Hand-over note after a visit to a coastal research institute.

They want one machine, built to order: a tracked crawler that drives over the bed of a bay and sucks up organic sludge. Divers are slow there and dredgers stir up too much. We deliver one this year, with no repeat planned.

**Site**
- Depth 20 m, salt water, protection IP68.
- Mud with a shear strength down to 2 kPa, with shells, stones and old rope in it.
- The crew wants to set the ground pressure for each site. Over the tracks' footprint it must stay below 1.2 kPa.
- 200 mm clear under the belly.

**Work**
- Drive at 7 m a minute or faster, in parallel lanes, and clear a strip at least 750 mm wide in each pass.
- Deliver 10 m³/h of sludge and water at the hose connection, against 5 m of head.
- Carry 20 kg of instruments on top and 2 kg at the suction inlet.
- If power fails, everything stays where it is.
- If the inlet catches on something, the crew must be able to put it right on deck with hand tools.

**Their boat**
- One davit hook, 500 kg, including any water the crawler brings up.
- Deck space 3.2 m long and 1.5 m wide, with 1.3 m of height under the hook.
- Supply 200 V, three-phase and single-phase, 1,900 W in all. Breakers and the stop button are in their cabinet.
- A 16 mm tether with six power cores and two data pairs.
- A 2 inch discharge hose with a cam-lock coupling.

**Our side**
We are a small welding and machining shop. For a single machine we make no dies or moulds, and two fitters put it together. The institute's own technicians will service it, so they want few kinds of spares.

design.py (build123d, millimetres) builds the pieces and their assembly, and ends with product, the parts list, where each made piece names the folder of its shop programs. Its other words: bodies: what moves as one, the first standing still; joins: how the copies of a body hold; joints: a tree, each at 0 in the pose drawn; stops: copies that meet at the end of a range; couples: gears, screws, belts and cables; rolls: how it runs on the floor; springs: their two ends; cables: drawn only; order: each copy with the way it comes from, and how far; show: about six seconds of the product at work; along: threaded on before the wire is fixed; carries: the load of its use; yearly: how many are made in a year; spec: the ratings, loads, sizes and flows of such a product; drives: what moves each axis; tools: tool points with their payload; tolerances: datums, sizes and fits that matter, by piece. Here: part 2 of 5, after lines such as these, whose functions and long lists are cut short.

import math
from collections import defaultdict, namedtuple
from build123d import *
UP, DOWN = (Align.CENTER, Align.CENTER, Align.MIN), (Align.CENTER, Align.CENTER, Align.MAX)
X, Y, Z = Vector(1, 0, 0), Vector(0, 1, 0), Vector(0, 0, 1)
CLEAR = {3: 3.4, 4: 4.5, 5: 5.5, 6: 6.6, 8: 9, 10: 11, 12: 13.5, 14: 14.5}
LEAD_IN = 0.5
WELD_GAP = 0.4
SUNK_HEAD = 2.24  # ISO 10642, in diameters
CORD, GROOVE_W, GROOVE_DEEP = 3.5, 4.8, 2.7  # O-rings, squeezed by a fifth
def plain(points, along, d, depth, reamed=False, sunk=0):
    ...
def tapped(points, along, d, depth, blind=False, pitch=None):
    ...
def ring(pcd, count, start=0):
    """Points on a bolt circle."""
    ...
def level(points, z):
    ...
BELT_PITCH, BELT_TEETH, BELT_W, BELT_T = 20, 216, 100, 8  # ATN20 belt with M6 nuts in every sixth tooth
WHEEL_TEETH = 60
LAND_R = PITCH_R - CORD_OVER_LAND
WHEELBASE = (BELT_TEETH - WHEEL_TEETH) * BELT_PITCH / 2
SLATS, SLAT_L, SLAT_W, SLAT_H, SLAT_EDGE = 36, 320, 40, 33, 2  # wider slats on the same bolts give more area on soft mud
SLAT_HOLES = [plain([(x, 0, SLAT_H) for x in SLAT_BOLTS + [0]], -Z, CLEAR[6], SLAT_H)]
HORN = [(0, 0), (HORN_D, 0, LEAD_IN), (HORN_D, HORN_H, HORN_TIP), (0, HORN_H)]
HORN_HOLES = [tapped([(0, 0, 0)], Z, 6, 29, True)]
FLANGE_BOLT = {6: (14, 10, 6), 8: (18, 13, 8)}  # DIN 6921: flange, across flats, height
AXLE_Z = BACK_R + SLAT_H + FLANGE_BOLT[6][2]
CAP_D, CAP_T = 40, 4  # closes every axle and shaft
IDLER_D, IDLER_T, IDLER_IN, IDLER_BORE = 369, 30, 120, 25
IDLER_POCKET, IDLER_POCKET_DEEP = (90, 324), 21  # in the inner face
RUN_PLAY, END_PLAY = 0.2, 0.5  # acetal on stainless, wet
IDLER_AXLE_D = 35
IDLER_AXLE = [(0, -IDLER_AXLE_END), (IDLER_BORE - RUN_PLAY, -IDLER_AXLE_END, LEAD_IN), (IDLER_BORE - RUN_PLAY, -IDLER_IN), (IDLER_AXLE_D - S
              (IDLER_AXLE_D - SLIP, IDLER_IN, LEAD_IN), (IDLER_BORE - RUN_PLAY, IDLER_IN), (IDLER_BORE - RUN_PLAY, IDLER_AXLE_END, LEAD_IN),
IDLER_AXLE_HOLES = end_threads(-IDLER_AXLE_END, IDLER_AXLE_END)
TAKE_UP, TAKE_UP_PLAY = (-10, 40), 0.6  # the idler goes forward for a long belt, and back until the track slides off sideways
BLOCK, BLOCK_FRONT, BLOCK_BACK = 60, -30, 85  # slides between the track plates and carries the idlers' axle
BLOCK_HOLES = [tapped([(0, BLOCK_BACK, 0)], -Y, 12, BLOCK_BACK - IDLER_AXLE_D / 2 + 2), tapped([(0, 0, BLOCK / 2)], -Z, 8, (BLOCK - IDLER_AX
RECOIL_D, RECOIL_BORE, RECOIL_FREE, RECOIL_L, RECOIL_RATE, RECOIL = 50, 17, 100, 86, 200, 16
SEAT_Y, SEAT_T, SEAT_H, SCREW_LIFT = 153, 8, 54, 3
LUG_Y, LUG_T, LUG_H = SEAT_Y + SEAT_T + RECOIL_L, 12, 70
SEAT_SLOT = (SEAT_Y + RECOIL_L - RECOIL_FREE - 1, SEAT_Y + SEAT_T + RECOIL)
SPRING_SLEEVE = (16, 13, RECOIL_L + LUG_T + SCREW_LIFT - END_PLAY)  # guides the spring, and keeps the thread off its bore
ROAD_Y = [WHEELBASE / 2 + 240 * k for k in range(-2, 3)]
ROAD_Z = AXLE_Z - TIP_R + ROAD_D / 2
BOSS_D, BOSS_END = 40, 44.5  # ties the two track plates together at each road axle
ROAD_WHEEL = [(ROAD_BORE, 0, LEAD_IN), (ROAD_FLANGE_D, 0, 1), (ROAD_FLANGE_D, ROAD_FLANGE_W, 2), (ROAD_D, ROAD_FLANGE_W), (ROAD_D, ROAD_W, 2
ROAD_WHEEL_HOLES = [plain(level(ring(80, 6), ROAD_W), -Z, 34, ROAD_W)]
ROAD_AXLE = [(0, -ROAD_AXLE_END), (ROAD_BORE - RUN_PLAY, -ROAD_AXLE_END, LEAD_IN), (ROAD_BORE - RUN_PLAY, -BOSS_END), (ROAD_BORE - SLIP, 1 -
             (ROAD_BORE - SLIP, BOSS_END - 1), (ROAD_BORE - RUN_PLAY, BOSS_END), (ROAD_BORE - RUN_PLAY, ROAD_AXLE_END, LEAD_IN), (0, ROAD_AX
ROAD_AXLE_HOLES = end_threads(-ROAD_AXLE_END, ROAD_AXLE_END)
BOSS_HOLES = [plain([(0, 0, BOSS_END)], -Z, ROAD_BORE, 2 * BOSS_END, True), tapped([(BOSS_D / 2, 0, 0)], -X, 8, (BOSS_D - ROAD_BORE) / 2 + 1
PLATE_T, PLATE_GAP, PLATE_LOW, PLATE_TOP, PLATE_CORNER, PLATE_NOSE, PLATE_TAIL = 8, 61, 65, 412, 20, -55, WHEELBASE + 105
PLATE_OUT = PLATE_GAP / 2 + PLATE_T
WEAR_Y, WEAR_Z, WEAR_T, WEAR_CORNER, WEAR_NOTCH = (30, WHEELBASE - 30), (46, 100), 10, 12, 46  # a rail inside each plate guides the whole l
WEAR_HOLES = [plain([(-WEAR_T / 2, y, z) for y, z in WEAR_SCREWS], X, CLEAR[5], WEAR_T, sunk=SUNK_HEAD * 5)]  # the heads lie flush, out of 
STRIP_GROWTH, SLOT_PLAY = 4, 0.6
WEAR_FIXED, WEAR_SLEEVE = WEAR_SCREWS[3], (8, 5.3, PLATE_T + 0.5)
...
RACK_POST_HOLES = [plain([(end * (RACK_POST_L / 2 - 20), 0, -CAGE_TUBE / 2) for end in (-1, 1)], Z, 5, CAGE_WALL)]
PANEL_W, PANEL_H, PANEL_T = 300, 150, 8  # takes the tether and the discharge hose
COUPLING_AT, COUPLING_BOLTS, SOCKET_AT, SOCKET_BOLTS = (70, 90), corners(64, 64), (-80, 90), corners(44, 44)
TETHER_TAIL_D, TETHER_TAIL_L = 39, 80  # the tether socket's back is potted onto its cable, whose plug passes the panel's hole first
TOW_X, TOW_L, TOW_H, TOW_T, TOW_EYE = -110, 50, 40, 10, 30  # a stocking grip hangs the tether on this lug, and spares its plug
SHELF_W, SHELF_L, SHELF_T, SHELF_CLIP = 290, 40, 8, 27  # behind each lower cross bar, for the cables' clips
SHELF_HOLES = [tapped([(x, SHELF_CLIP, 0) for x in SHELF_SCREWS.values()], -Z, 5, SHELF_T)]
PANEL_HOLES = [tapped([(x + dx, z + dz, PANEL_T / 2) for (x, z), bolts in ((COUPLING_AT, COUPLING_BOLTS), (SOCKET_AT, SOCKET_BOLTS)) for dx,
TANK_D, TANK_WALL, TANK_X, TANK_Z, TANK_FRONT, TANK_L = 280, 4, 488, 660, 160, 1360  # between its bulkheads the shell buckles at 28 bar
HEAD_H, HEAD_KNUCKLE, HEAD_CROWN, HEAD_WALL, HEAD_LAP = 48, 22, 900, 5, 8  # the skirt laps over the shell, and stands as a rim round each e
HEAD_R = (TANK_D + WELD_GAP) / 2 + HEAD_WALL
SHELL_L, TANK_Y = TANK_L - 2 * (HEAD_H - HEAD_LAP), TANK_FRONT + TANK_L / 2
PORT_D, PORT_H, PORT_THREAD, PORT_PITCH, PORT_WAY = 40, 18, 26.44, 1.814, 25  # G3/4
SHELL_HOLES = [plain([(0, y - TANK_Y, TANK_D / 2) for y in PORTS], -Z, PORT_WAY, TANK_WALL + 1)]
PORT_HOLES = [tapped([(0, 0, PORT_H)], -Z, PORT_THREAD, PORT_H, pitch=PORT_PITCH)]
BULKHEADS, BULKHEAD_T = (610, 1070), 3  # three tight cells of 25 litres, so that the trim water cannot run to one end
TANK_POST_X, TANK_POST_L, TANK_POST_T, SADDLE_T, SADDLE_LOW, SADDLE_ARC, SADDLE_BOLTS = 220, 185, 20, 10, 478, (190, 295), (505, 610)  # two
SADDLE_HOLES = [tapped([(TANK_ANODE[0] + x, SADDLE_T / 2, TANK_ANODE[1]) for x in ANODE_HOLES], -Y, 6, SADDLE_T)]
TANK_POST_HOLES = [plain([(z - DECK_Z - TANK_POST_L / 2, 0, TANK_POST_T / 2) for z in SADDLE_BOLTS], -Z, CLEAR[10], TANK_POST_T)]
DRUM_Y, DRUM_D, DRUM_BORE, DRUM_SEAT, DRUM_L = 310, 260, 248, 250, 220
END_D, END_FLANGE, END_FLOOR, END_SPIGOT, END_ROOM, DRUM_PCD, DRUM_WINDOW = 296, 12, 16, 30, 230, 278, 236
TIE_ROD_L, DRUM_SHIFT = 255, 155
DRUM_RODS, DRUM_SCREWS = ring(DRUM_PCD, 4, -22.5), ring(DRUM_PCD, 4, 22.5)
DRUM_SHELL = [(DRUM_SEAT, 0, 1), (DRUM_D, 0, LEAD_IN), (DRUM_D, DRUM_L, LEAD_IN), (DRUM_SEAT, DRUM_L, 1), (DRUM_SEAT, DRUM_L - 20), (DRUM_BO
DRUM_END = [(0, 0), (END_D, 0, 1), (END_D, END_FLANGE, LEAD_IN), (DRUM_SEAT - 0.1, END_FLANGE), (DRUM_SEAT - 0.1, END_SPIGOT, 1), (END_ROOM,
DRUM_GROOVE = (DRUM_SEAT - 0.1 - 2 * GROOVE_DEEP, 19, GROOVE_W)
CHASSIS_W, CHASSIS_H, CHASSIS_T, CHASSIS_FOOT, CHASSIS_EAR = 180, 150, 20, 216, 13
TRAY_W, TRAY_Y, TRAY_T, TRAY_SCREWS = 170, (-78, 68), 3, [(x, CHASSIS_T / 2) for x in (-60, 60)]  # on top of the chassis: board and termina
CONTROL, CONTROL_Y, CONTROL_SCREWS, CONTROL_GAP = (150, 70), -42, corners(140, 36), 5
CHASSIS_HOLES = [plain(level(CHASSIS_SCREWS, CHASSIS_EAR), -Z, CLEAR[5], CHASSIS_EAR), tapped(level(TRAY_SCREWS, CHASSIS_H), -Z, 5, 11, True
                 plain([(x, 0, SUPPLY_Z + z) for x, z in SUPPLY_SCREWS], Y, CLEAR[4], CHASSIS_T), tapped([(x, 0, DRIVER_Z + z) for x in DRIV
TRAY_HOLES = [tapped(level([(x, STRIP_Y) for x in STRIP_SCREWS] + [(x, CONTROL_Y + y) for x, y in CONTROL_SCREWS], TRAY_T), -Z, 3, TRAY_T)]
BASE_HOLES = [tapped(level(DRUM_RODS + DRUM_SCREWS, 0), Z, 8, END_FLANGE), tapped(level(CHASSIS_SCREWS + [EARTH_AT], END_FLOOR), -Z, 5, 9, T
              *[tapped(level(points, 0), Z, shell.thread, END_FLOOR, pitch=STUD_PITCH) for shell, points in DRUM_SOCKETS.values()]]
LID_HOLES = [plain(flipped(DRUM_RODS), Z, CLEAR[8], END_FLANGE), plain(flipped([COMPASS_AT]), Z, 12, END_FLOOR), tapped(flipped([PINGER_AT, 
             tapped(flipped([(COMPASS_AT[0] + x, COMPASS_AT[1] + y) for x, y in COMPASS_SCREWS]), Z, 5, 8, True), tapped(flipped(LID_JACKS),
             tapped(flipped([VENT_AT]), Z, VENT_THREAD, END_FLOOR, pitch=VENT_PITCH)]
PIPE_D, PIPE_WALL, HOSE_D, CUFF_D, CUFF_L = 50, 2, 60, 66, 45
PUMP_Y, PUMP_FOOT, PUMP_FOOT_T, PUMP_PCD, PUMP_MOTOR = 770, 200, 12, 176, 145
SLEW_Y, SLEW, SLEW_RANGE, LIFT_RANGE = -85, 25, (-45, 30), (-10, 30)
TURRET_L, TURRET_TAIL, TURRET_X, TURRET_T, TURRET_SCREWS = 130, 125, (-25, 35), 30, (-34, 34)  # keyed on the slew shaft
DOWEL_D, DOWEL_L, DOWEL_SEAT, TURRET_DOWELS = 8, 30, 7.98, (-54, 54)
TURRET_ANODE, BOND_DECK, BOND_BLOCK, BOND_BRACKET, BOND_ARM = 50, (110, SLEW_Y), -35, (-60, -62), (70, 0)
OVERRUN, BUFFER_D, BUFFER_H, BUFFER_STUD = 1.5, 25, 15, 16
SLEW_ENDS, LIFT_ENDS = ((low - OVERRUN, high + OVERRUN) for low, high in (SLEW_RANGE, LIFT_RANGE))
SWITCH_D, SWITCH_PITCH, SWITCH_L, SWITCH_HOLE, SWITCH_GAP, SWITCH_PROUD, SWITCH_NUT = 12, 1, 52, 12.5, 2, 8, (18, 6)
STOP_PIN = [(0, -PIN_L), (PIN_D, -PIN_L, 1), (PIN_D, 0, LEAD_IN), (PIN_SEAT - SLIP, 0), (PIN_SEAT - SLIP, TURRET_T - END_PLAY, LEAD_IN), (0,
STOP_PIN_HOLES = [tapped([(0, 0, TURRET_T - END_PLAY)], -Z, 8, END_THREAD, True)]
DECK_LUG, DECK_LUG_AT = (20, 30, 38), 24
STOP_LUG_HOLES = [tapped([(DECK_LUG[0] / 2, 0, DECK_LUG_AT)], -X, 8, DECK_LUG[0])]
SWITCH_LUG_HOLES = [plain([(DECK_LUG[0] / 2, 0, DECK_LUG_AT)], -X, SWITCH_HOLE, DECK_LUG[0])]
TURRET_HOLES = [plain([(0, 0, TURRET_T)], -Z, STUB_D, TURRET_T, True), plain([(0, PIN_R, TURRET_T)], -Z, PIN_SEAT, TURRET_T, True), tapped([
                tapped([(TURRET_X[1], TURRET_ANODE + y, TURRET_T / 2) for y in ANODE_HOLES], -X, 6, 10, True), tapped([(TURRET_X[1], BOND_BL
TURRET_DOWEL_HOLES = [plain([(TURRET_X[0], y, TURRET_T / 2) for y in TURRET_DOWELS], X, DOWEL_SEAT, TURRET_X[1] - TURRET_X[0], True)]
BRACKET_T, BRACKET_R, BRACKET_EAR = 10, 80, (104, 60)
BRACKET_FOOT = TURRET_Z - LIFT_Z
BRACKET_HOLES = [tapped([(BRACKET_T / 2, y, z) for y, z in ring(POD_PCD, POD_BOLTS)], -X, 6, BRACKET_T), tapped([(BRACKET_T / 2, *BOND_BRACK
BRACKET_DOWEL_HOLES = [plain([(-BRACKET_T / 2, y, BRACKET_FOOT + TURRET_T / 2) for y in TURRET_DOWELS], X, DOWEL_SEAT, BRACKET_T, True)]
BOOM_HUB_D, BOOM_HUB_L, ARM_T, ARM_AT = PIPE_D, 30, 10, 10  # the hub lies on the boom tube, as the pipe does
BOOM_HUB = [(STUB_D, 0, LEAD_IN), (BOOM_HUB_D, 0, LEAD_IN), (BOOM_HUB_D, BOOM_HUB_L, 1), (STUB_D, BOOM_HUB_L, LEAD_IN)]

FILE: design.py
PIPE_KNEE, PIPE_TAIL, PIPE_RISE = 300, 110, 20  # the hose's end of the pipe lifts off the boom tube
PIPE_CORNER, PIPE_BEND, PIPE_R, PIPE_LEG = 640, 65, 150, 272
BEAD_H, BEAD_W, BEAD_AT = 2, 4, 3  # a ring round the pipe's tail, behind which the hose is clamped
BOOM_D, BOOM_WALL, BOOM_START = 28, 3, -35  # the tube runs on under the hub, and so carries the sweep's side load into it
BOOM_DROP = (PIPE_D + BOOM_D) / 2  # the tube runs under the pipe, and touches it all along
BOOM_SETBACK = BOOM_DROP * math.tan(math.radians(PIPE_BEND / 2))
ARM_EYE, ARM_NECK, ARM_WRAP = 44, (150, -10), 8  # the arm runs on along the tube, under the hose's cuff, and 8 degrees round the pipe's knee: its neck yields at 600 N m
ARM_MOUTH = 28  # the eye is open below, where the hub is welded to the tube
ARM_HOLES = [tapped([(BOND_ARM[0], ARM_T / 2, BOND_ARM[1])], -Y, 5, ARM_T)]
ARM_TAIL = 100  # swings in a fork behind the lift axis; each edge is a tangent of the eye, and lies level when it meets its buffer
FORK_Y, FORK_T, FORK_ROOT, FORK_SCREWS, FORK_BAR, FORK_PRONG, FORK_WINDOW = 89, 20, 28, (-45, 45), 20, 22, 50
FORK_REACH = STUB_Z + ARM_AT  # from the bracket to the arm's middle
FORK_NOTCH, FORK_JAW, FORK_L, FORK_SWITCH = FORK_REACH - ARM_T / 2 - SWITCH_GAP - SWITCH_PROUD, ARM_EYE + BUFFER_H, FORK_REACH + 17, -34
FORK_HOLES = [tapped([(0, 0, z) for z in FORK_SCREWS], -X, 10, 17, True), plain([(-FORK_NOTCH, 0, FORK_SWITCH)], X, SWITCH_HOLE, FORK_BAR),
              *[tapped([(-FORK_REACH, 0, up * (FORK_JAW + FORK_PRONG))], -up * Z, 8, FORK_PRONG) for up in (-1, 1)]]
YOKE_T, YOKE_WAIST, YOKE_EAR, ROD_X = 6, 84, 26, 66
NOZZLE_DROP, NOZZLE_LIFT = 105, 50  # from the leg's end, with which the guide plate is flush; the nozzle floats on the bed
# The nozzle tube slides in an acetal liner, 132 long against 137 of overhang: a drag F costs 0.6 F of friction. The liner's lip scrapes the tube; the rods only stop it
NOZZLE_D, NOZZLE_WALL, LINER_L, LINER_FLANGE_T, LINER_LIP, LINER_PLAY = 40, 2, 120, 6, 12, 0.5
NOZZLE_L = YOKE_T + NOZZLE_DROP + LINER_L + 2
LINER_D, LINER_BORE, LINER_SCREWS = PIPE_D - 2 * PIPE_WALL - 0.4, NOZZLE_D + LINER_PLAY, ring(70, 2, 90)
LINER = [(LINER_BORE, -LINER_LIP), (LINER_BORE + 2, -LINER_LIP), (PIPE_D + 2, -LINER_FLANGE_T), (YOKE_WAIST, -LINER_FLANGE_T, LEAD_IN), (YOKE_WAIST, 0, LEAD_IN), (LINER_D, 0), (LINER_D, LINER_L, 1), (LINER_BORE, LINER_L)]
LINER_HOLES = [plain(level(LINER_SCREWS, -LINER_FLANGE_T), Z, CLEAR[5], LINER_FLANGE_T)]
# Breakaway: the pipe's last straight is a leg of its own, which butts on the pipe and hangs on the boom tube by two cheeks, a pivot and an M3 shear screw.
LEG_L, PIVOT_TURN, SHEAR_TURN = 174, 15, 5  # the two screws stand so many degrees up the boom tube's bend
CHEEK_T, CHEEK_EYE, PIVOT_HOLE, SHEAR_HOLE = 4, 12, 8.1, 3.1
BEND_CENTRE = Vector(-PIPE_R, PIPE_LEG - PIPE_R * math.tan(math.radians(PIPE_BEND / 2)))  # x and z from the leg's end
PIVOT, SHEAR = (BEND_CENTRE + Vector(PIPE_R - BOOM_DROP, 0).rotate(Axis.Z, turn) for turn in (PIVOT_TURN, SHEAR_TURN))
CHEEK_X = (-BOOM_DROP - BOOM_D / 2 - 2, -math.sqrt(PIPE_D ** 2 - BOOM_D ** 2) / 2)  # its front edge lies on the leg
LEG_SCREWS = [(PIVOT, PIVOT_HOLE), (SHEAR, SHEAR_HOLE)]
CHEEK_HOLES = [plain([(spot.X, -CHEEK_T / 2, spot.Y)], Y, d, CHEEK_T) for spot, d in LEG_SCREWS]
LEG_END = Pos(PIPE_CORNER, 0, 0) * Rot(0, PIPE_BEND - 90, 0) * Pos(0, 0, -PIPE_LEG)  # on the boom
ROD_D, ROD_FOOT_D, ROD_L = 10, 14, 152
ROD_FLATS, ROD_FLATS_AT, ROD_FLATS_L = 12, 35, 12  # for a spanner
BARB_D, BARB_L = 13, 2  # the slit bushes snap into the guide plate, and the rods lock them there
ROD_STOP = NOZZLE_DROP - BARB_L - NOZZLE_LIFT
GUIDE_ROD = [(0, 0), (ROD_FOOT_D, 0, LEAD_IN), (ROD_FOOT_D, ROD_STOP, LEAD_IN), (ROD_D - RUN_PLAY, ROD_STOP), (ROD_D - RUN_PLAY, ROD_L, 1), (0, ROD_L)]
GUIDE_ROD_HOLES = [tapped([(0, 0, 0)], Z, 6, 14, True)]
BUSH_D, BUSH_FLANGE, BUSH_FLANGE_T, COLLAR_D, COLLAR_W = 12, 18, 1, 20, 10  # DIN 705 collars stop the nozzle's fall
COLLAR_THREAD = [tapped([(COLLAR_D / 2, 0, COLLAR_W / 2)], -X, 6, (COLLAR_D - ROD_D) / 2 + 1)]
GUIDE_PLATE_HOLES = [plain([(x, 0, YOKE_T) for x in (-ROD_X, ROD_X)], -Z, BUSH_D, YOKE_T, True), tapped(level(LINER_SCREWS, 0), Z, 5, YOKE_T)]
DISH_D, DISH_H, DISH_FLOOR = 200, 44, 38
PLENUM_D, PLENUM_H, THROAT_H = 100, 19, 3  # behind the screen the room is deeper than its holes are wide
SOLE_D, SOLE_RISE, RECESS_D, RECESS_MOUTH, RECESS = 136, 20, 122, 128, 10  # the sole leads in at 32 degrees; screen and screw heads lie in a recess above it
CHANNELS, CHANNEL_W = 8, 20  # water sweeps the bed through these, 1280 mm2 in all, so that the pump draws the dish down with only 60 N
DISH_SLEEVE, DISH_POCKET = (10, 6.4, 15), 14  # the screws clamp yoke and rods through these, with their heads in pockets
DISH = [(PLENUM_D, RECESS), (RECESS_D, RECESS), (RECESS_MOUTH, 0), (SOLE_D, 0, -10), (DISH_D, SOLE_RISE, -14), (DISH_D, DISH_H, -2), (DISH_D - 14, DISH_H, -2), (DISH_D - 38, DISH_FLOOR),
        (NOZZLE_D - 2 * NOZZLE_WALL, DISH_FLOOR), (NOZZLE_D - 2 * NOZZLE_WALL, DISH_FLOOR - THROAT_H), (PLENUM_D, RECESS + PLENUM_H, -3)]
SCREEN_D, SCREEN_T, SCREEN_HOLE, SCREEN_SCREWS = RECESS_D - 2, 2, 18, ring(110, 4, 180 / CHANNELS)  # finer than the pump's 35 mm passage; it comes off by its own screws
DISH_HOLES = [plain([(x, 0, DISH_FLOOR) for x in (-ROD_X, ROD_X)], -Z, DISH_SLEEVE[0] + 0.2, DISH_SLEEVE[2]), tapped(level(SCREEN_SCREWS, RECESS), Z, 5, 16, True)]
DECK_HOLES = [tapped([(x, SLEW_Y + y, DECK_T) for x, y in ring(POD_PCD, POD_BOLTS, 90)] + [(x, y + dy, DECK_T) for x, y in DECK_ANODES for dy in ANODE_HOLES], -Z, 6, DECK_T), tapped([(*BOND_DECK, DECK_T)], -Z, 5, DECK_T),
              plain([(x, DRUM_Y + y, DECK_T) for x, y in DRUM_SCREWS] + [(x, PUMP_Y + y, DECK_T) for x, y in ring(PUMP_PCD, 4)], -Z, CLEAR[8], DECK_T)]


# ================================================================ features
def drill(tables):
    """Cuts holes into the part that is being built. A blind thread is drilled three pitches deeper."""
    for h in tables:
        with Locations(*[Plane(p, z_dir=h.along) for p in h.points]):
            Cylinder(h.d / 2, h.depth, align=UP, mode=Mode.SUBTRACT)
            if h.sunk:
                Cone(h.sunk / 2, 0, h.sunk / 2, align=UP, mode=Mode.SUBTRACT)
            if h.blind:
                core, deep = (h.d - h.pitch) / 2, h.depth + 3 * h.pitch
                Cylinder(core, deep, align=UP, mode=Mode.SUBTRACT)
                with Locations((0, 0, deep)):
                    Cone(core, 0, core / math.tan(math.radians(59)), align=UP, mode=Mode.SUBTRACT)


def half_section(outline):
    """The sketch of a turned piece, from corners (diameter, z), each with a chamfer (+) or a radius (-) as a third figure."""
    with BuildSketch(Plane.XZ) as section:
        Polygon(*[(p[0] / 2, p[1]) for p in outline], align=None)
        for d, z, size in [p for p in outline if len(p) == 3]:
            corner = section.vertices().sort_by_distance((d / 2, z, 0))[0]
            if size > 0:
                chamfer(corner, size)
            else:
                fillet(corner, -size)
    return section.sketch


def groove(root, start, wide, outside):
    revolve(half_section([(root, start), (outside + 1, start), (outside + 1, start + wide), (root, start + wide)]), Axis.Z, mode=Mode.SUBTRACT)


def groove_inside(root, start, wide, bore):
    revolve(half_section([(bore - 1, start), (root, start), (root, start + wide), (bore - 1, start + wide)]), Axis.Z, mode=Mode.SUBTRACT)


def key_seat(shaft, middle, length, side=X):
    """A round-ended keyway on that side of a shaft along z."""
    wide, _, deep, _ = KEYS[shaft]
    with BuildSketch(Plane(side * (shaft / 2 - deep) + Z * middle, x_dir=Z, z_dir=side)) as seat:
        SlotOverall(length, wide)
    extrude(seat.sketch, deep + 1, mode=Mode.SUBTRACT)


def keyway(shaft, length, turn=0):
    wide, _, _, deep = KEYS[shaft]
    Box(shaft / 2 + deep, wide, 4 * length, rotation=(0, 0, turn), align=(Align.MIN, Align.CENTER, Align.CENTER), mode=Mode.SUBTRACT)


def hexagon(flats, z, high):
    with BuildSketch(Plane.XY.offset(z)) as head:
        RegularPolygon(flats / 2, 6, major_radius=False)
    extrude(head.sketch, high)


def polar(r, degrees):
    return Vector(r, 0).rotate(Axis.Z, degrees)


def wrapped(a, ra, b, rb):
    """The face that a band round two circles encloses."""
    a, b = Vector(a), Vector(b)
    way, lean = math.degrees(math.atan2(b.Y - a.Y, b.X - a.X)), 90 + math.degrees(math.asin((rb - ra) / (b - a).length))
    with BuildSketch() as face:
        with BuildLine():
            Line(a + polar(ra, way + lean), b + polar(rb, way + lean))
            ThreePointArc(b + polar(rb, way + lean), b + polar(rb, way), b + polar(rb, way - lean))
            Line(b + polar(rb, way - lean), a + polar(ra, way - lean))
            ThreePointArc(a + polar(ra, way - lean), a + polar(ra, way + 180), a + polar(ra, way + lean))
        make_face()
    return face.sketch


def square_tube(size, wall, length, holes=(), mitred=False):
    """Along x, about its middle. A mitred one is longest on its -y side."""
    with BuildPart() as tube:
        with BuildSketch():
            if mitred:
                Trapezoid(length, size, 45)
            else:
                Rectangle(length, size)
        extrude(amount=size / 2, both=True)
        Box(length, size - 2 * wall, size - 2 * wall, mode=Mode.SUBTRACT)
        drill(holes)
    return tube.part


def round_tube(outside, bore, length):
    with BuildPart() as tube:
        Cylinder(outside / 2, length, align=UP)
        Hole(bore / 2)
    return tube.part


def bent_tube(d, wall, points, radius):
    """Along the corners of its centre line, (x, z)."""
    with BuildPart() as tube:
        with BuildLine(Plane.XZ) as path:
            FilletPolyline(*points, radius=radius)
        (x0, z0), (x1, z1) = points[:2]
        with BuildSketch(Plane((x0, 0, z0), z_dir=(x1 - x0, 0, z1 - z0))):
            Circle(d / 2)
            Circle(d / 2 - wall, mode=Mode.SUBTRACT)
        sweep(path=path.line)
    return tube.part


def onward(corner, length, degrees):
    return corner[0] + length * math.cos(math.radians(degrees)), corner[1] + length * math.sin(math.radians(degrees))


def turned(outline, holes=()):
    with BuildPart() as piece:
        revolve(half_section(outline), Axis.Z)
        drill(holes)
    return piece.part


def tapped_block(size, holes):
    with BuildPart() as block:
        Box(*size, align=UP)
        drill(holes)
    return block.part


def on_belt(s):
    """The place s along the pitch line, forward from the top of the idler: y of the centre of curvature, and degrees turned."""
    half = WHEEL_TEETH * BELT_PITCH / 2
    s %= BELT_TEETH * BELT_PITCH
    if s < half + WHEELBASE:
        return max(s - half, 0), 180 * min(s / half, 1)
    s -= half + WHEELBASE
    return WHEELBASE - max(s - half, 0), 180 + 180 * min(s / half, 1)


def chain_pin(k):
    small, large = Vector(POD_Y, POD_Z), Vector(WHEELBASE, AXLE_Z)
    t = FIRST_PIN + k
    if t < CHAIN_RUN:
        return small + polar(PINION_R, CHAIN_TOP) + polar(t * CHAIN_PITCH, CHAIN_TOP - 90)
    if (t := t - CHAIN_RUN) < CHAIN_WRAP:
        return large + polar(CHAIN_WHEEL_R, CHAIN_TOP - t * 360 / CHAIN_WHEEL_TEETH)
    if (t := t - CHAIN_WRAP) < CHAIN_RUN:
        return large + polar(CHAIN_WHEEL_R, CHAIN_BOTTOM) + polar(t * CHAIN_PITCH, CHAIN_BOTTOM - 90)
    return small + polar(PINION_R, CHAIN_BOTTOM - (t - CHAIN_RUN) * 360 / PINION_TEETH)


# ================================================================ made pieces: main frame
def make_rail():
    return square_tube(TUBE, TUBE_WALL, FRAME_L, RAIL_HOLES, mitred=True)


def make_end_bar():
    return square_tube(TUBE, TUBE_WALL, FRAME_W, TUBE_DRAIN, mitred=True)


def make_cross_bar():
    return square_tube(TUBE, TUBE_WALL, CROSS_BAR_L, TUBE_DRAIN)


def make_frame_post():
    return square_tube(TUBE, TUBE_WALL, FRAME_POST_L, FRAME_POST_HOLES)


def make_tank_post():
    with BuildPart() as post:
        Box(TANK_POST_L, TUBE, TANK_POST_T)
        drill(TANK_POST_HOLES)
    return post.part


def make_cage_post():
    return square_tube(CAGE_TUBE, CAGE_WALL, CAGE_POST_L, CAGE_POST_HOLES)


def make_cage_bar():
    return square_tube(CAGE_TUBE, CAGE_WALL, CAGE_BAR_L, CAGE_DRAIN)


def make_cage_side():
    return square_tube(CAGE_TUBE, CAGE_WALL, CAGE_SIDE_L, CAGE_SIDE_HOLES)


def make_pad():
    with BuildPart() as pad:
        with BuildSketch():
            RectangleRounded(PAD, PAD, 8)
            with Locations(*PAD_BOLTS):
                Circle(CLEAR[10] / 2, mode=Mode.SUBTRACT)
        extrude(amount=PAD_T)
    return pad.part


def make_deck():
    front = FRAME_FRONT + DECK_INSET
    with BuildPart() as deck:
        with BuildSketch():
            with Locations((0, (front + DECK_REAR) / 2)):
                RectangleRounded(FRAME_W - 2 * DECK_INSET, DECK_REAR - front, 6)
            for x, y, wide, long in DECK_WINDOWS:
                with Locations((x, y)):
                    RectangleRounded(wide, long, 25, mode=Mode.SUBTRACT)
            for at, d in [((0, SLEW_Y), POD_HOLE), ((0, DRUM_Y), DRUM_WINDOW), *[(way, DECK_WAY_D) for way in DECK_WAYS]]:
                with Locations(at):
                    Circle(d / 2, mode=Mode.SUBTRACT)
        extrude(amount=DECK_T)
        drill(DECK_HOLES)
    return deck.part


def make_hoop_beam():
    return square_tube(HOOP_TUBE, HOOP_WALL, HOOP_BEAM_L, HOOP_BEAM_HOLES, mitred=True)


def make_hoop_post():
    """Its foot is at x = 0; its other end is mitred, and longest on its -y side."""
    with BuildPart() as post:
        add(square_tube(HOOP_TUBE, HOOP_WALL, 2 * HOOP_POST_L, HOOP_POST_HOLES, mitred=True))
        Box(2 * HOOP_POST_L, 2 * HOOP_TUBE, 2 * HOOP_TUBE, align=(Align.MAX, Align.CENTER, Align.CENTER), mode=Mode.SUBTRACT)
    return post.part


def make_rack_post():
    return square_tube(CAGE_TUBE, CAGE_WALL, RACK_POST_L, RACK_POST_HOLES)


def make_rack_plate():
    with BuildPart() as plate:
        with BuildSketch():
            RectangleRounded(RACK_W, RACK_L, 10)
            with GridLocations(RACK_PITCH, RACK_PITCH, 9, 5):
                Circle(CLEAR[8] / 2, mode=Mode.SUBTRACT)
        extrude(amount=RACK_T)
    return plate.part


def make_eye_block():
    with BuildPart() as block:
        with Locations((0, 0, HOOP_TUBE / 2)):
            Box(EYE_BLOCK, EYE_BLOCK, EYE_TOP - HOOP_TUBE / 2, align=UP)
        drill(EYE_HOLES)
    return block.part


def make_rear_panel():
    with BuildPart() as panel:
        with BuildSketch() as outline:
            Rectangle(PANEL_W, PANEL_H, align=(Align.CENTER, Align.MIN))
            fillet(outline.vertices().group_by(Axis.Y)[-1], 20)
            for at, d in ((COUPLING_AT, HOSE_D + 1), (SOCKET_AT, TETHER_TAIL_D + 1)):
                with Locations(at):
                    Circle(d / 2, mode=Mode.SUBTRACT)
        extrude(amount=PANEL_T / 2, both=True)
        drill(PANEL_HOLES)
    return panel.part


def make_tow_lug():
    with BuildPart() as lug:
        with BuildSketch(Plane.YZ) as outline:
            Rectangle(TOW_L, TOW_H, align=(Align.MIN, Align.CENTER))
            fillet(outline.vertices().group_by(Axis.X)[-1], 15)
            with Locations((TOW_EYE, 0)):
                Circle(CLEAR[10] / 2, mode=Mode.SUBTRACT)
        extrude(amount=TOW_T / 2, both=True)
    return lug.part


def make_clip_shelf():
    with BuildPart() as shelf:
        Box(SHELF_W, SHELF_L, SHELF_T, align=(Align.CENTER, Align.MIN, Align.MAX))
        drill(SHELF_HOLES)
    return shelf.part


def make_hose_rest():
    with BuildPart() as rest:
        with BuildSketch(Plane.YZ):
            Circle(REST_D / 2)
            Circle(REST_D / 2 - REST_WALL, mode=Mode.SUBTRACT)
        extrude(amount=REST_L / 2, both=True)
        drill(REST_HOLES)
    return rest.part


def make_stop_lug():
    return tapped_block(DECK_LUG, STOP_LUG_HOLES)


def make_switch_lug():
    return tapped_block(DECK_LUG, SWITCH_LUG_HOLES)


def make_lamp_sleeve():
    return round_tube(*LAMP_SLEEVE)


# ================================================================ made pieces: tracks
def make_track_plate():
    with BuildPart() as plate:
        with BuildSketch(Plane.YZ) as outline:
            Polygon(*PLATE_OUTLINE, align=None)
            fillet(outline.vertices(), PLATE_CORNER)
            for y0, y1, z0, z1 in PLATE_WINDOWS:
                with Locations(((y0 + y1) / 2, (z0 + z1) / 2)):
                    RectangleRounded(y1 - y0, z1 - z0, min(30, (z1 - z0) / 2 - 1), mode=Mode.SUBTRACT)
            with Locations(*WEAR_SLOTS):
                SlotCenterToCenter(2 * STRIP_GROWTH, WEAR_SLEEVE[0] + SLOT_PLAY, mode=Mode.SUBTRACT)
            with Locations((sum(TAKE_UP) / 2, AXLE_Z)):
                SlotCenterToCenter(TAKE_UP[1] - TAKE_UP[0], IDLER_AXLE_D + TAKE_UP_PLAY, mode=Mode.SUBTRACT)
            with Locations(*[(y, FRAME_MID + WELD_GAP / 2) for y in STATIONS]):  # each outrigger bears on its hole's lower edge
                Rectangle(TUBE + WELD_GAP, TUBE + WELD_GAP, mode=Mode.SUBTRACT)
            with Locations((sum(SEAT_SLOT) / 2, AXLE_Z)):
                Rectangle(SEAT_SLOT[1] - SEAT_SLOT[0], SEAT_H + TAKE_UP_PLAY, mode=Mode.SUBTRACT)
            for y, d in ((-UNIT_BOLTS / 2, CLEAR[14]), (0, UNIT_BORE + 8), (UNIT_BOLTS / 2, CLEAR[14])):
                with Locations((WHEELBASE + CHAIN_TAKE_UP / 2 + y, AXLE_Z)):
                    SlotCenterToCenter(CHAIN_TAKE_UP, d, mode=Mode.SUBTRACT)
            for places, d in (([(y, ROAD_Z) for y in ROAD_Y], BOSS_D + WELD_GAP), ([(POD_Y, POD_Z)], POD_PASSAGE)):
                with Locations(*places):
                    Circle(d / 2, mode=Mode.SUBTRACT)
        extrude(amount=PLATE_T / 2, both=True)
        drill(PLATE_HOLES)
    return plate.part


def make_track_web():
    with BuildPart() as web:
        with BuildSketch():
            Rectangle(PLATE_GAP, WEB_L)
            with GridLocations(0, WEB_PITCH, 1, WEB_HOLES):  # mud falls through these
                Circle(WEB_HOLE / 2, mode=Mode.SUBTRACT)
        extrude(amount=WEB_T / 2, both=True)
    return web.part


def make_outrigger():
    return square_tube(TUBE, TUBE_WALL, OUTRIGGER_L, TUBE_DRAIN)


def make_axle_boss():
    with BuildPart() as boss:
        Cylinder(BOSS_D / 2, 2 * BOSS_END)
        drill(BOSS_HOLES)
    return boss.part


def make_tension_lug():
    with BuildPart() as lug:
        with BuildSketch():
            Rectangle(PLATE_GAP, LUG_H)
            Circle(RECOIL_BORE / 2, mode=Mode.SUBTRACT)
        extrude(amount=LUG_T)
    return lug.part


def make_spring_seat():
    with BuildPart() as seat:
        with BuildSketch():
            Rectangle(2 * PLATE_OUT, SEAT_H)
            Circle(CLEAR[12] / 2, mode=Mode.SUBTRACT)
        extrude(amount=SEAT_T)
    return seat.part


def make_spring_sleeve():
    return round_tube(*SPRING_SLEEVE)


def make_jack_lug():
    return tapped_block(JACK_LUG, JACK_HOLES)


def make_tension_block():
    with BuildPart() as block:
        with Locations((0, (BLOCK_FRONT + BLOCK_BACK) / 2)):
            Box(BLOCK, BLOCK_BACK - BLOCK_FRONT, BLOCK)
        Cylinder(IDLER_AXLE_D / 2, BLOCK, rotation=(0, 90, 0), mode=Mode.SUBTRACT)
        drill(BLOCK_HOLES)
    return block.part


def make_idler_axle():
    return turned(IDLER_AXLE, IDLER_AXLE_HOLES)


def make_idler():
    with BuildPart() as idler:
        Cylinder(IDLER_D / 2, IDLER_T, align=UP)
        Hole(IDLER_BORE / 2)
        with BuildSketch():
            Circle(IDLER_POCKET[1] / 2)
            Circle(IDLER_POCKET[0] / 2, mode=Mode.SUBTRACT)
        extrude(amount=IDLER_POCKET_DEEP, mode=Mode.SUBTRACT)
    return idler.part


def make_road_axle():
    return turned(ROAD_AXLE, ROAD_AXLE_HOLES)


def make_road_wheel():
    return turned(ROAD_WHEEL, ROAD_WHEEL_HOLES)

def make_axle_cap():
    return round_tube(CAP_D, CLEAR[8], CAP_T)


def make_drive_shaft():
    with BuildPart() as shaft:
        revolve(half_section(DRIVE_SHAFT), Axis.Z)
        for seat in DRIVE_SHAFT_KEYS:
            for side in (X, -X):
                key_seat(*seat, side)
        drill(DRIVE_SHAFT_HOLES)
    return shaft.part


def make_sprocket():
    root, floor = SPROCKET_GAP
    mouth = floor + (SPROCKET_GAP_DEEP + 1) * FLANK
    with BuildSketch() as gap:  # deeper than the belt's tooth, so that mud squeezes out
        Polygon((root, -floor), (LAND_R + 1, -mouth), (LAND_R + 1, mouth), (root, floor), align=None)
        fillet(gap.vertices().group_by(Axis.X)[0], SPROCKET_GAP_R)
    with BuildPart() as sprocket:
        with BuildSketch():
            Circle(SPROCKET_R)
            with PolarLocations(0, WHEEL_TEETH):
                add(gap.sketch, mode=Mode.SUBTRACT)
            with Locations(*SPROCKET_WINDOWS):
                Circle(SPROCKET_WINDOW / 2, mode=Mode.SUBTRACT)
            with Locations(*HUB_SCREWS):
                Circle((HUB_SLEEVE[0] + 0.1) / 2, mode=Mode.SUBTRACT)
            Circle(HUB_D / 2, mode=Mode.SUBTRACT)
        extrude(amount=SPROCKET_T)
    return sprocket.part


def make_sprocket_hub():
    with BuildPart() as hub:
        revolve(half_section(HUB), Axis.Z)
        for turn in (0, 180):
            keyway(SHAFT_D, HUB_L, turn)
        drill(HUB_HOLES)
    return hub.part


def make_slat():
    with BuildPart() as slat:
        with BuildSketch(Plane.YZ):
            RectangleRounded(SLAT_W, SLAT_H, SLAT_EDGE, align=(Align.CENTER, Align.MIN))
        extrude(amount=SLAT_L / 2, both=True)
        drill(SLAT_HOLES)
    return slat.part


def make_guide_horn():
    return turned(HORN, HORN_HOLES)


def make_wear_rail():
    with BuildPart() as rail:
        with BuildSketch(Plane.YZ):
            with Locations((sum(WEAR_Y) / 2, sum(WEAR_Z) / 2)):
                RectangleRounded(WEAR_Y[1] - WEAR_Y[0], WEAR_Z[1] - WEAR_Z[0], WEAR_CORNER)
            with Locations(*[(y, ROAD_Z) for y in ROAD_Y]):
                Circle(WEAR_NOTCH / 2, mode=Mode.SUBTRACT)
        extrude(amount=WEAR_T / 2, both=True)
        drill(WEAR_HOLES)
    return rail.part


def make_guide_strip():
    (run, drop), y0, y1 = GUIDE_RAMP, GUIDE_Y - GUIDE_L / 2, GUIDE_Y + GUIDE_L / 2
    with BuildPart() as strip:
        with BuildSketch(Plane.YZ):
            Polygon((y0, GUIDE_TOP - GUIDE_H), (y1, GUIDE_TOP - GUIDE_H), (y1, GUIDE_TOP - drop), (y1 - run, GUIDE_TOP), (y0 + run, GUIDE_TOP), (y0, GUIDE_TOP - drop), align=None)
            with Locations(*GUIDE_SLOTS):
                SlotCenterToCenter(2 * STRIP_GROWTH, GUIDE_SLEEVE[0] + SLOT_PLAY, mode=Mode.SUBTRACT)
        extrude(amount=GUIDE_T / 2, both=True)
        drill(GUIDE_HOLES)
    return strip.part


def teardrop(radii):
    return wrapped((POD_Y, POD_Z), radii[0], (WHEELBASE, AXLE_Z), radii[1])


def make_chain_guard():
    with BuildPart() as guard:
        with BuildSketch(Plane.YZ):
            add(teardrop(GUARD_R))
            with Locations((POD_Y, POD_Z)):
                Circle(GUARD_HOLE / 2, mode=Mode.SUBTRACT)
            with Locations(*GUARD_POSTS):
                Circle(CLEAR[6] / 2, mode=Mode.SUBTRACT)
        extrude(amount=GUARD_T / 2, both=True)
    return guard.part


def make_guard_back():
    with BuildPart() as back:
        with BuildSketch(Plane.YZ):
            add(teardrop(GUARD_R))
            with Locations((POD_Y, POD_Z)):
                Circle(EXCLUDER_D / 2 + 1.5, mode=Mode.SUBTRACT)
            with Locations((WHEELBASE + CHAIN_TAKE_UP / 2, AXLE_Z)):
                SlotCenterToCenter(CHAIN_TAKE_UP, CHAIN_WHEEL_HUB + 4, mode=Mode.SUBTRACT)
            with Locations(*GUARD_POSTS):
                Circle(CLEAR[6] / 2, mode=Mode.SUBTRACT)
        extrude(amount=GUARD_T / 2, both=True)
    return back.part


def rim_line():
    """The rim's middle line: where it starts behind the drain (y, z), its heading there, and its lean."""
    lean = math.degrees(math.asin((RIM_R[1] - RIM_R[0]) / CHAIN_C))
    heading = CHAIN_SLOPE - lean
    return Vector(WHEELBASE, AXLE_Z) + polar(RIM_R[1], heading - 90) - polar(RIM_DRAIN_AT, heading), heading, lean


def make_guard_rim():
    start, heading, _ = rim_line()
    with BuildPart() as rim:
        with BuildSketch(Plane.YZ):
            add(teardrop([r + GUARD_T / 2 for r in RIM_R]))
            add(teardrop([r - GUARD_T / 2 for r in RIM_R]), mode=Mode.SUBTRACT)
            with Locations(start - polar(RIM_DRAIN / 2, heading)):
                Rectangle(RIM_DRAIN, 4 * GUARD_T, rotation=heading, mode=Mode.SUBTRACT)
        extrude(amount=RIM_H / 2, both=True)
    return rim.part


def make_guard_spacer():
    return round_tube(GUARD_POST_D, GUARD_POST_D - 2 * GUARD_POST_WALL, RIM_H)


def make_guard_post():
    return round_tube(GUARD_POST_D, GUARD_POST_D - 2 * GUARD_POST_WALL, GUARD_POST_L)


# ================================================================ made pieces: sealed drive
def make_drive_nose():
    with BuildPart() as nose:
        revolve(half_section(NOSE), Axis.Z)
        groove(*NOSE_GROOVE, CAN_BORE)
        drill(NOSE_HOLES)
    return nose.part


def make_drive_can():
    return turned(CAN, CAN_HOLES)


def make_output_shaft():
    with BuildPart() as shaft:
        revolve(half_section(OUTPUT), Axis.Z)
        for side in (X, -X):
            key_seat(*OUTPUT_KEY, side)
        drill(OUTPUT_END + OUTPUT_HOLES)
    return shaft.part


def make_cone_spacer():
    return turned(CONE_SPACER)


def make_seal_sleeve():
    with BuildPart() as sleeve:
        revolve(half_section(SEAL_SLEEVE), Axis.Z)
        groove_inside(*SLEEVE_GROOVE, STUB_D)
    return sleeve.part


def make_excluder():
    return turned(EXCLUDER)


def make_clamp_ring():
    with BuildPart() as clamp:
        with BuildSketch():
            Circle(CUP_BOSS / 2)
            Circle(CUP_BORE / 2 - 1, mode=Mode.SUBTRACT)
            with Locations(*CUP_SCREWS):
                Circle(CLEAR[4] / 2, mode=Mode.SUBTRACT)
        extrude(amount=CLAMP_T)
    return clamp.part


def make_motor_housing():
    return turned(HOUSING, HOUSING_HOLES)


def make_bearing_retainer():
    with BuildPart() as retainer:
        with BuildSketch():
            Circle(RETAINER_D / 2)
            Circle(FRONT_BORE / 2, mode=Mode.SUBTRACT)
        extrude(amount=RETAINER_T)
        drill(RETAINER_HOLES)
    return retainer.part


def make_motor_lid():
    return turned(MOTOR_LID, MOTOR_LID_HOLES)


def make_rotor_shaft():
    with BuildPart() as shaft:
        revolve(half_section(ROTOR_SHAFT), Axis.Z)
        for seat in ROTOR_KEYS:
            key_seat(*seat)
        drill(ROTOR_HOLES)
    return shaft.part


def make_encoder_board():
    with BuildPart() as board:
        Cylinder(ENCODER_D / 2, PCB_T, align=UP)
        with Locations(*BRAKE_SCREWS):
            Hole(PCB_HOLE / 2)
    return board.part


# ================================================================ made pieces: tanks
def make_tank_shell():
    with BuildPart() as shell:
        with BuildSketch(Plane.XZ):
            Circle(TANK_D / 2)
            Circle(TANK_D / 2 - TANK_WALL, mode=Mode.SUBTRACT)
        extrude(amount=SHELL_L / 2, both=True)
        drill(SHELL_HOLES)
    return shell.part


def head_line(inset):
    """Crown, knuckle and skirt of a dished head, inset from its outside, as (r, z): the pole is at z = 0 and the rim at HEAD_H."""
    reach = HEAD_R - HEAD_KNUCKLE
    lean = math.degrees(math.asin(reach / (HEAD_CROWN - HEAD_KNUCKLE)))
    crown = Vector(0, HEAD_CROWN)
    knuckle = crown + polar(HEAD_CROWN - HEAD_KNUCKLE, lean - 90)
    with BuildLine() as line:
        CenterArc(crown, HEAD_CROWN - inset, -90, lean)
        CenterArc(knuckle, HEAD_KNUCKLE - inset, lean - 90, 90 - lean)
        Line((HEAD_R - inset, knuckle.Y), (HEAD_R - inset, HEAD_H))
    return line.wire()


def make_tank_head():
    with BuildPart() as head:
        with BuildSketch(Plane.XZ):
            with BuildLine():
                add([head_line(0), head_line(HEAD_WALL)])
                Line((0, 0), (0, HEAD_WALL))
                Line((HEAD_R - HEAD_WALL, HEAD_H), (HEAD_R, HEAD_H))
            make_face()
        revolve(axis=Axis.Z)
    return head.part


def make_bulkhead():
    with BuildPart() as bulkhead:
        Cylinder(TANK_D / 2 - TANK_WALL - WELD_GAP / 2, BULKHEAD_T, align=UP)
    return bulkhead.part


def make_tank_port():
    with BuildPart() as port:
        Cylinder(PORT_D / 2, PORT_H, align=UP)
        drill(PORT_HOLES)
    return port.part


def make_saddle():
    centre, root = Vector(TANK_X, TANK_Z), TANK_POST_X - TUBE / 2
    high, low = (centre + polar(TANK_D / 2, a) for a in SADDLE_ARC)
    with BuildPart() as saddle:
        with BuildSketch(Plane.XZ):
            Polygon((root, SADDLE_LOW), (low.X - 20, SADDLE_LOW), (low.X, SADDLE_LOW + 20), low, high, (root, high.Y), align=None)
            with Locations(centre):
                Circle(TANK_D / 2, mode=Mode.SUBTRACT)
            with Locations((root + 110, TANK_Z - 105)):
                Circle(42, mode=Mode.SUBTRACT)
            with Locations(*[(TANK_POST_X, z) for z in SADDLE_BOLTS]):
                Circle(CLEAR[10] / 2, mode=Mode.SUBTRACT)
        extrude(amount=SADDLE_T / 2, both=True)
        drill(SADDLE_HOLES)
    return saddle.part


# ================================================================ made pieces: electronics drum
def drum_end(holes):
    with BuildPart() as end:
        revolve(half_section(DRUM_END), Axis.Z)
        groove(*DRUM_GROOVE, DRUM_SEAT)
        drill(holes)
    return end.part


def make_drum_base():
    return drum_end(BASE_HOLES)


def make_drum_lid():
    return drum_end(LID_HOLES)


def make_drum_shell():
    return turned(DRUM_SHELL)


def chassis_plate(stock=0):
    """stock: left under its foot, to be milled off."""
    with BuildPart() as plate:
        with BuildSketch(Plane.XZ) as outline:
            with Locations((0, -stock)):
                Rectangle(CHASSIS_W, CHASSIS_H + stock, align=(Align.CENTER, Align.MIN))
                Rectangle(CHASSIS_FOOT, CHASSIS_EAR + stock, align=(Align.CENTER, Align.MIN))
            fillet(outline.vertices().group_by(Axis.Y)[1].sort_by(Axis.X)[1:3], 3)
        extrude(amount=-CHASSIS_T)
    return plate.part


def make_chassis():
    with BuildPart() as chassis:
        add(chassis_plate())
        drill(CHASSIS_HOLES)
    return chassis.part


def make_board_tray():
    with BuildPart() as tray:
        with BuildSketch():
            with Locations((0, sum(TRAY_Y) / 2)):
                RectangleRounded(TRAY_W, TRAY_Y[1] - TRAY_Y[0], 12)
            with Locations(*TRAY_SCREWS):
                Circle(CLEAR[5] / 2, mode=Mode.SUBTRACT)
        extrude(amount=TRAY_T)
        drill(TRAY_HOLES)
    return tray.part


def make_control_board():
    with BuildPart() as board:
        Box(*CONTROL, PCB_T, align=UP)
        with Locations(*CONTROL_SCREWS):
            Hole(PCB_HOLE / 2)
    return board.part


# ================================================================ made pieces: boom
def make_turret_block():
    with BuildPart() as block:
        with Locations((sum(TURRET_X) / 2, (TURRET_TAIL - TURRET_L / 2) / 2)):
            Box(TURRET_X[1] - TURRET_X[0], TURRET_TAIL + TURRET_L / 2, TURRET_T, align=UP)
        drill(TURRET_HOLES + TURRET_DOWEL_HOLES)
        for turn in (0, 180):
            keyway(STUB_D, TURRET_T, turn)
    return block.part


def make_stop_pin():
    return turned(STOP_PIN, STOP_PIN_HOLES)


def make_stop_fork():
    """Stands on the lift bracket at x = 0, and reaches along -x."""
    bar, high = FORK_NOTCH - FORK_BAR, FORK_JAW + FORK_PRONG
    half = [(0, BRACKET_EAR[1]), (-bar, high), (-FORK_L, high), (-FORK_L, FORK_JAW), (-FORK_NOTCH, FORK_JAW)]
    with BuildPart() as fork:
        with BuildSketch(Plane.XZ) as outline:
            Polygon(*half, *[(x, -z) for x, z in reversed(half)], align=None)
            fillet(outline.vertices().filter_by_position(Axis.X, -FORK_L - 1, -1), 2)
            with Locations((-(FORK_ROOT + bar) / 2, 0)):
                RectangleRounded(bar - FORK_ROOT, 2 * FORK_WINDOW, 5, mode=Mode.SUBTRACT)
        extrude(amount=FORK_T / 2, both=True)
        drill(FORK_HOLES)
    return fork.part


def make_lift_bracket():
    with BuildPart() as bracket:
        with BuildSketch(Plane.YZ):
            Circle(BRACKET_R)
            Polygon((-TURRET_L / 2, BRACKET_FOOT), (TURRET_L / 2, BRACKET_FOOT), polar(BRACKET_R, -20), polar(BRACKET_R, 200), align=None)
            RectangleRounded(BRACKET_EAR[0], 2 * BRACKET_EAR[1], 10, align=(Align.MIN, Align.CENTER))
            Circle(POD_HOLE / 2, mode=Mode.SUBTRACT)
            with Locations(*[(y, BRACKET_FOOT + TURRET_T / 2) for y in TURRET_SCREWS], *[(FORK_Y, z) for z in FORK_SCREWS]):
                Circle(CLEAR[10] / 2, mode=Mode.SUBTRACT)
        extrude(amount=BRACKET_T / 2, both=True)
        drill(BRACKET_HOLES + BRACKET_DOWEL_HOLES)
    return bracket.part


def make_boom_hub():
    with BuildPart() as hub:
        revolve(half_section(BOOM_HUB), Axis.Z)
        for turn in (0, 180):
            keyway(STUB_D, BOOM_HUB_L, turn)
    return hub.part


def make_boom_arm():
    low, high = LIFT_ENDS
    under, over = polar(ARM_EYE, low - 90), polar(ARM_EYE, high + 90)
    knee, belly = Vector(PIPE_KNEE + PIPE_R * math.tan(math.radians(PIPE_RISE / 2)), PIPE_R), PIPE_R + PIPE_D / 2
    start, tip = (knee + polar(belly, turn - PIPE_RISE - 90) for turn in (0, ARM_WRAP))
    landing = start - polar((ARM_NECK[1] - start.Y) / math.sin(math.radians(PIPE_RISE)), -PIPE_RISE)
    heel = under - polar((under.X - BOOM_START) / math.cos(math.radians(low)), low)
    with BuildPart() as arm:
        with BuildSketch(Plane.XZ):
            with BuildLine():
                Polyline((0, ARM_EYE), ARM_NECK, landing, start)
                RadiusArc(start, tip, -belly)
                Polyline(tip, (tip.X, -PIPE_D / 2), (BOOM_START, -PIPE_D / 2), heel, under - polar(ARM_TAIL, low), over - polar(ARM_TAIL, high), over)
                RadiusArc(over, (0, ARM_EYE), ARM_EYE)
            make_face()
            Circle((BOOM_HUB_D + WELD_GAP) / 2, mode=Mode.SUBTRACT)
            Rectangle(ARM_MOUTH, PIPE_D, align=(Align.CENTER, Align.MAX), mode=Mode.SUBTRACT)
        extrude(amount=ARM_T / 2, both=True)
        drill(ARM_HOLES)
    return arm.part


def pipe_line():
    knee, corner = (PIPE_KNEE, 0), (PIPE_CORNER, 0)
    return [onward(knee, PIPE_TAIL, 180 - PIPE_RISE), knee, corner, onward(corner, PIPE_LEG - LEG_L, -PIPE_BEND)]


def boom_line():
    corner = (PIPE_CORNER - BOOM_SETBACK, -BOOM_DROP)
    return [(BOOM_START, -BOOM_DROP), corner, onward(corner, PIPE_LEG - LEG_L - BOOM_SETBACK, -PIPE_BEND)]


def make_boom_pipe():
    return bent_tube(PIPE_D, PIPE_WALL, pipe_line(), PIPE_R)


def make_hose_bead():
    return round_tube(PIPE_D + 2 * BEAD_H, PIPE_D, BEAD_W)


def boom_holes():
    """For the leg's pivot and shear screw."""
    return [plain([(LEG_END * Pos(spot.X, -BOOM_D / 2, spot.Y)).position], Y, d, BOOM_D) for spot, d in LEG_SCREWS]


def make_boom_tube():
    with BuildPart() as tube:
        add(bent_tube(BOOM_D, BOOM_WALL, boom_line(), PIPE_R - BOOM_DROP))
        drill(boom_holes())
    return tube.part


def make_nozzle_leg():
    return round_tube(PIPE_D, PIPE_D - 2 * PIPE_WALL, LEG_L)


def make_leg_cheek():
    back, front = CHEEK_X
    with BuildPart() as cheek:
        with BuildSketch(Plane.XZ):
            Polygon((back, YOKE_T), (front, YOKE_T), (front, LEG_L), PIVOT + polar(CHEEK_EYE, 20), PIVOT + polar(CHEEK_EYE, 180), (back, LEG_L), align=None)
            with Locations(PIVOT):
                Circle(CHEEK_EYE)
        extrude(amount=CHEEK_T / 2, both=True)
        drill(CHEEK_HOLES)
    return cheek.part


def yoke(bore, holes):
    with BuildPart() as plate:
        with BuildSketch():
            for way in (-1, 1):
                add(wrapped((0, 0), YOKE_WAIST / 2, (way * ROD_X, 0), YOKE_EAR / 2))
            Circle(bore / 2, mode=Mode.SUBTRACT)
        extrude(amount=YOKE_T)
        drill(holes)
    return plate.part


def make_guide_plate():
    return yoke(PIPE_D + WELD_GAP, GUIDE_PLATE_HOLES)


def make_nozzle_yoke():
    return yoke(NOZZLE_D + WELD_GAP, [GUIDE_PLATE_HOLES[0]._replace(d=CLEAR[6], reamed=False)])


def make_nozzle_tube():
    return round_tube(NOZZLE_D, NOZZLE_D - 2 * NOZZLE_WALL, NOZZLE_L)


def make_nozzle_liner():
    return turned(LINER, LINER_HOLES)

def make_guide_rod():
    with BuildPart() as rod:
        revolve(half_section(GUIDE_ROD), Axis.Z)
        with Locations(*[(side * (ROD_FLATS + ROD_FOOT_D) / 2, 0, ROD_FLATS_AT) for side in (-1, 1)]):
            Box(ROD_FOOT_D, ROD_FOOT_D, ROD_FLATS_L, mode=Mode.SUBTRACT)
        drill(GUIDE_ROD_HOLES)
    return rod.part


def make_nozzle_dish():
    with BuildPart() as dish:
        revolve(half_section(DISH), Axis.Z)
        with PolarLocations(DISH_D / 2, CHANNELS):
            Box(DISH_D / 2, CHANNEL_W, 2 * RECESS, mode=Mode.SUBTRACT)
        with Locations((-ROD_X, 0), (ROD_X, 0)):
            Cylinder(DISH_POCKET / 2, DISH_FLOOR - DISH_SLEEVE[2], align=UP, mode=Mode.SUBTRACT)
        drill(DISH_HOLES)
    return dish.part


def make_screen():
    with BuildPart() as screen:
        with BuildSketch():
            Circle(SCREEN_D / 2)
            with Locations((0, 0), *ring(42, 6), *ring(80, 12, 15)):
                Circle(SCREEN_HOLE / 2, mode=Mode.SUBTRACT)
            with Locations(*SCREEN_SCREWS):
                Circle(CLEAR[5] / 2, mode=Mode.SUBTRACT)
        extrude(amount=SCREEN_T)
    return screen.part


# ================================================================ bought pieces
CAP_HEAD = {3: (5.5, 2.5), 4: (7, 3), 5: (8.5, 4), 6: (10, 5), 8: (13, 6)}  # ISO 4762: head, socket
HEX = {3: (5.5, 2, 2.4, 4), 5: (8, 3.5, 4.7, 6.2), 8: (13, 5.3, 6.8, 9.2), 10: (16, 6.4, 8.4, 11.4), 12: (18, 7.5, 10.8, 14.4), 14: (21, 8.8, 12.8, 17)}  # ISO 4017 and 10511: across flats, head, nut, nut with its insert


def make_cap_screw(d, length):
    head, socket = CAP_HEAD[d]
    with BuildPart() as screw:
        Cylinder(head / 2, d, align=UP)
        Cylinder(d / 2, length, align=DOWN)
        with BuildSketch(Plane.XY.offset(d)):
            RegularPolygon(socket / 2, 6, major_radius=False)
        extrude(amount=-0.55 * d, mode=Mode.SUBTRACT)
    return screw.part


def make_sunk_screw(d, length):
    with BuildPart() as screw:
        Cone(d / 2, SUNK_HEAD * d / 2, (SUNK_HEAD - 1) * d / 2, align=DOWN)
        Cylinder(d / 2, length, align=DOWN)
        with BuildSketch():
            RegularPolygon(0.3 * d, 6, major_radius=False)
        extrude(amount=-0.4 * d, mode=Mode.SUBTRACT)
    return screw.part


def make_bolt(d, length):
    with BuildPart() as bolt:
        hexagon(HEX[d][0], 0, HEX[d][1])
        Cylinder(d / 2, length, align=DOWN)
    return bolt.part


def make_flange_bolt(d, length):
    flange, flats, high = FLANGE_BOLT[d]
    with BuildPart() as bolt:
        Cylinder(flange / 2, d / 5, align=UP)
        hexagon(flats, 0, high)
        Cylinder(d / 2, length, align=DOWN)
    return bolt.part


def make_lock_nut(d):
    flats, _, high, whole = HEX[d]
    with BuildPart() as nut:
        hexagon(flats, 0, high)
        with Locations((0, 0, high)):
            Cone(0.47 * flats, 0.4 * flats, whole - high, align=UP)
        Hole(d / 2)
    return nut.part


def make_nut(d, flats, high):
    with BuildPart() as nut:
        hexagon(flats, 0, high)
        Hole(d / 2)
    return nut.part


def make_set_screw(d, length):
    with BuildPart() as screw:
        Cylinder(d / 2, length, align=DOWN)
        chamfer(screw.edges().sort_by(Axis.Z)[0], d / 6)
        with BuildSketch():
            RegularPolygon(d / 4, 6, major_radius=False)
        extrude(amount=-d / 2, mode=Mode.SUBTRACT)
    return screw.part


def make_tie_rod():
    return turned([(0, -TIE_ROD_L), (8, -TIE_ROD_L, 0.6), (8, 0), (0, 0)])


def make_magnet():
    return turned([(0, 0), (MAGNET_D, 0, 0.15), (MAGNET_D, MAGNET_T, 0.15), (0, MAGNET_T)])


def make_dowel():
    return turned([(0, 0), (DOWEL_D, 0, 0.8), (DOWEL_D, DOWEL_L, 0.8), (0, DOWEL_L)])


def make_key(shaft, length, square_end=False):
    """Lies in its seat on the +x side of a shaft along z."""
    wide, high, deep, _ = KEYS[shaft]
    with BuildPart() as key:
        with BuildSketch(Plane((shaft / 2 - deep, 0, 0), x_dir=Z, z_dir=X)):
            SlotOverall(length, wide)
            if square_end:
                Rectangle(length / 2, wide, align=(Align.MIN, Align.CENTER))
        extrude(amount=high)
    return key.part


def make_o_ring(root, cord=CORD):
    with BuildPart() as o_ring:
        Torus((root + cord) / 2, cord / 2)
    return o_ring.part


def make_inner_ring(size):
    bore, _, wide, split = BEARINGS[size]
    return turned([(bore, 0), (split, 0), (split, wide / 2 - 1.55), (split - 1, wide / 2 - 1.55), (split - 1, wide / 2 + 1.55), (split, wide / 2 + 1.55), (split, wide), (bore, wide)])


def make_outer_ring(size):
    _, outside, wide, split = BEARINGS[size]
    balls = [(split + 0.1, wide / 2 + 1.5), (split - 0.9, wide / 2 + 1.5), (split - 0.9, wide / 2 - 1.5), (split + 0.1, wide / 2 - 1.5)]
    return turned([(split + 0.1, 0), (outside, 0, 0.3), (outside, wide, 0.3), (split + 0.1, wide), *balls])


def make_shaft_seal(seat):
    outside, d = seat + SEAL_GRIP, SLEEVE_D
    return turned([(d + 2, 0), (outside, 0, LEAD_IN), (outside, SEAL_W), (seat - 4, SEAL_W), (seat - 4, 2), (d + 6, 2), (d + 5, SEAL_W - 1), (d + 2, SEAL_W - 1), (d, SEAL_W - 2.5), (d, SEAL_W - 3)])


def make_taper_cup():
    """Its back lies on z = 0."""
    return turned([(RACEWAY[0], 0), (RACE_D, 0, 0.6), (RACE_D, RACE_W, 0.3), (RACEWAY[1], RACE_W)])


def make_taper_cone():
    """In its cup's frame; ring, rollers and cage as one."""
    small, large = (d - 0.06 for d in RACEWAY)
    return turned([(OUT_D, 0), (small, 0), (large, RACE_W), (CONE_RIB, RACE_W + 2), (CONE_RIB, CONE_W), (OUT_D, CONE_W, 0.6)])


def make_strain_wave_cup_circular_spline():
    with BuildPart() as ring:
        Cylinder(STRAIN_WAVE_CUP_OD / 2, STRAIN_WAVE_CUP_W, align=(Align.CENTER, Align.CENTER, Align.MIN))
        chamfer(ring.edges().filter_by(GeomType.CIRCLE), 0.01 * STRAIN_WAVE_CUP_OD)
        Hole(0.501 * STRAIN_WAVE_CUP_PD)  # the fine teeth (0.2 to 1 mm high) are drawn as smooth faces
        with PolarLocations(STRAIN_WAVE_CUP_PCD / 2, STRAIN_WAVE_CUP_N):
            Hole(STRAIN_WAVE_CUP_HOLE / 2)
    return ring.part
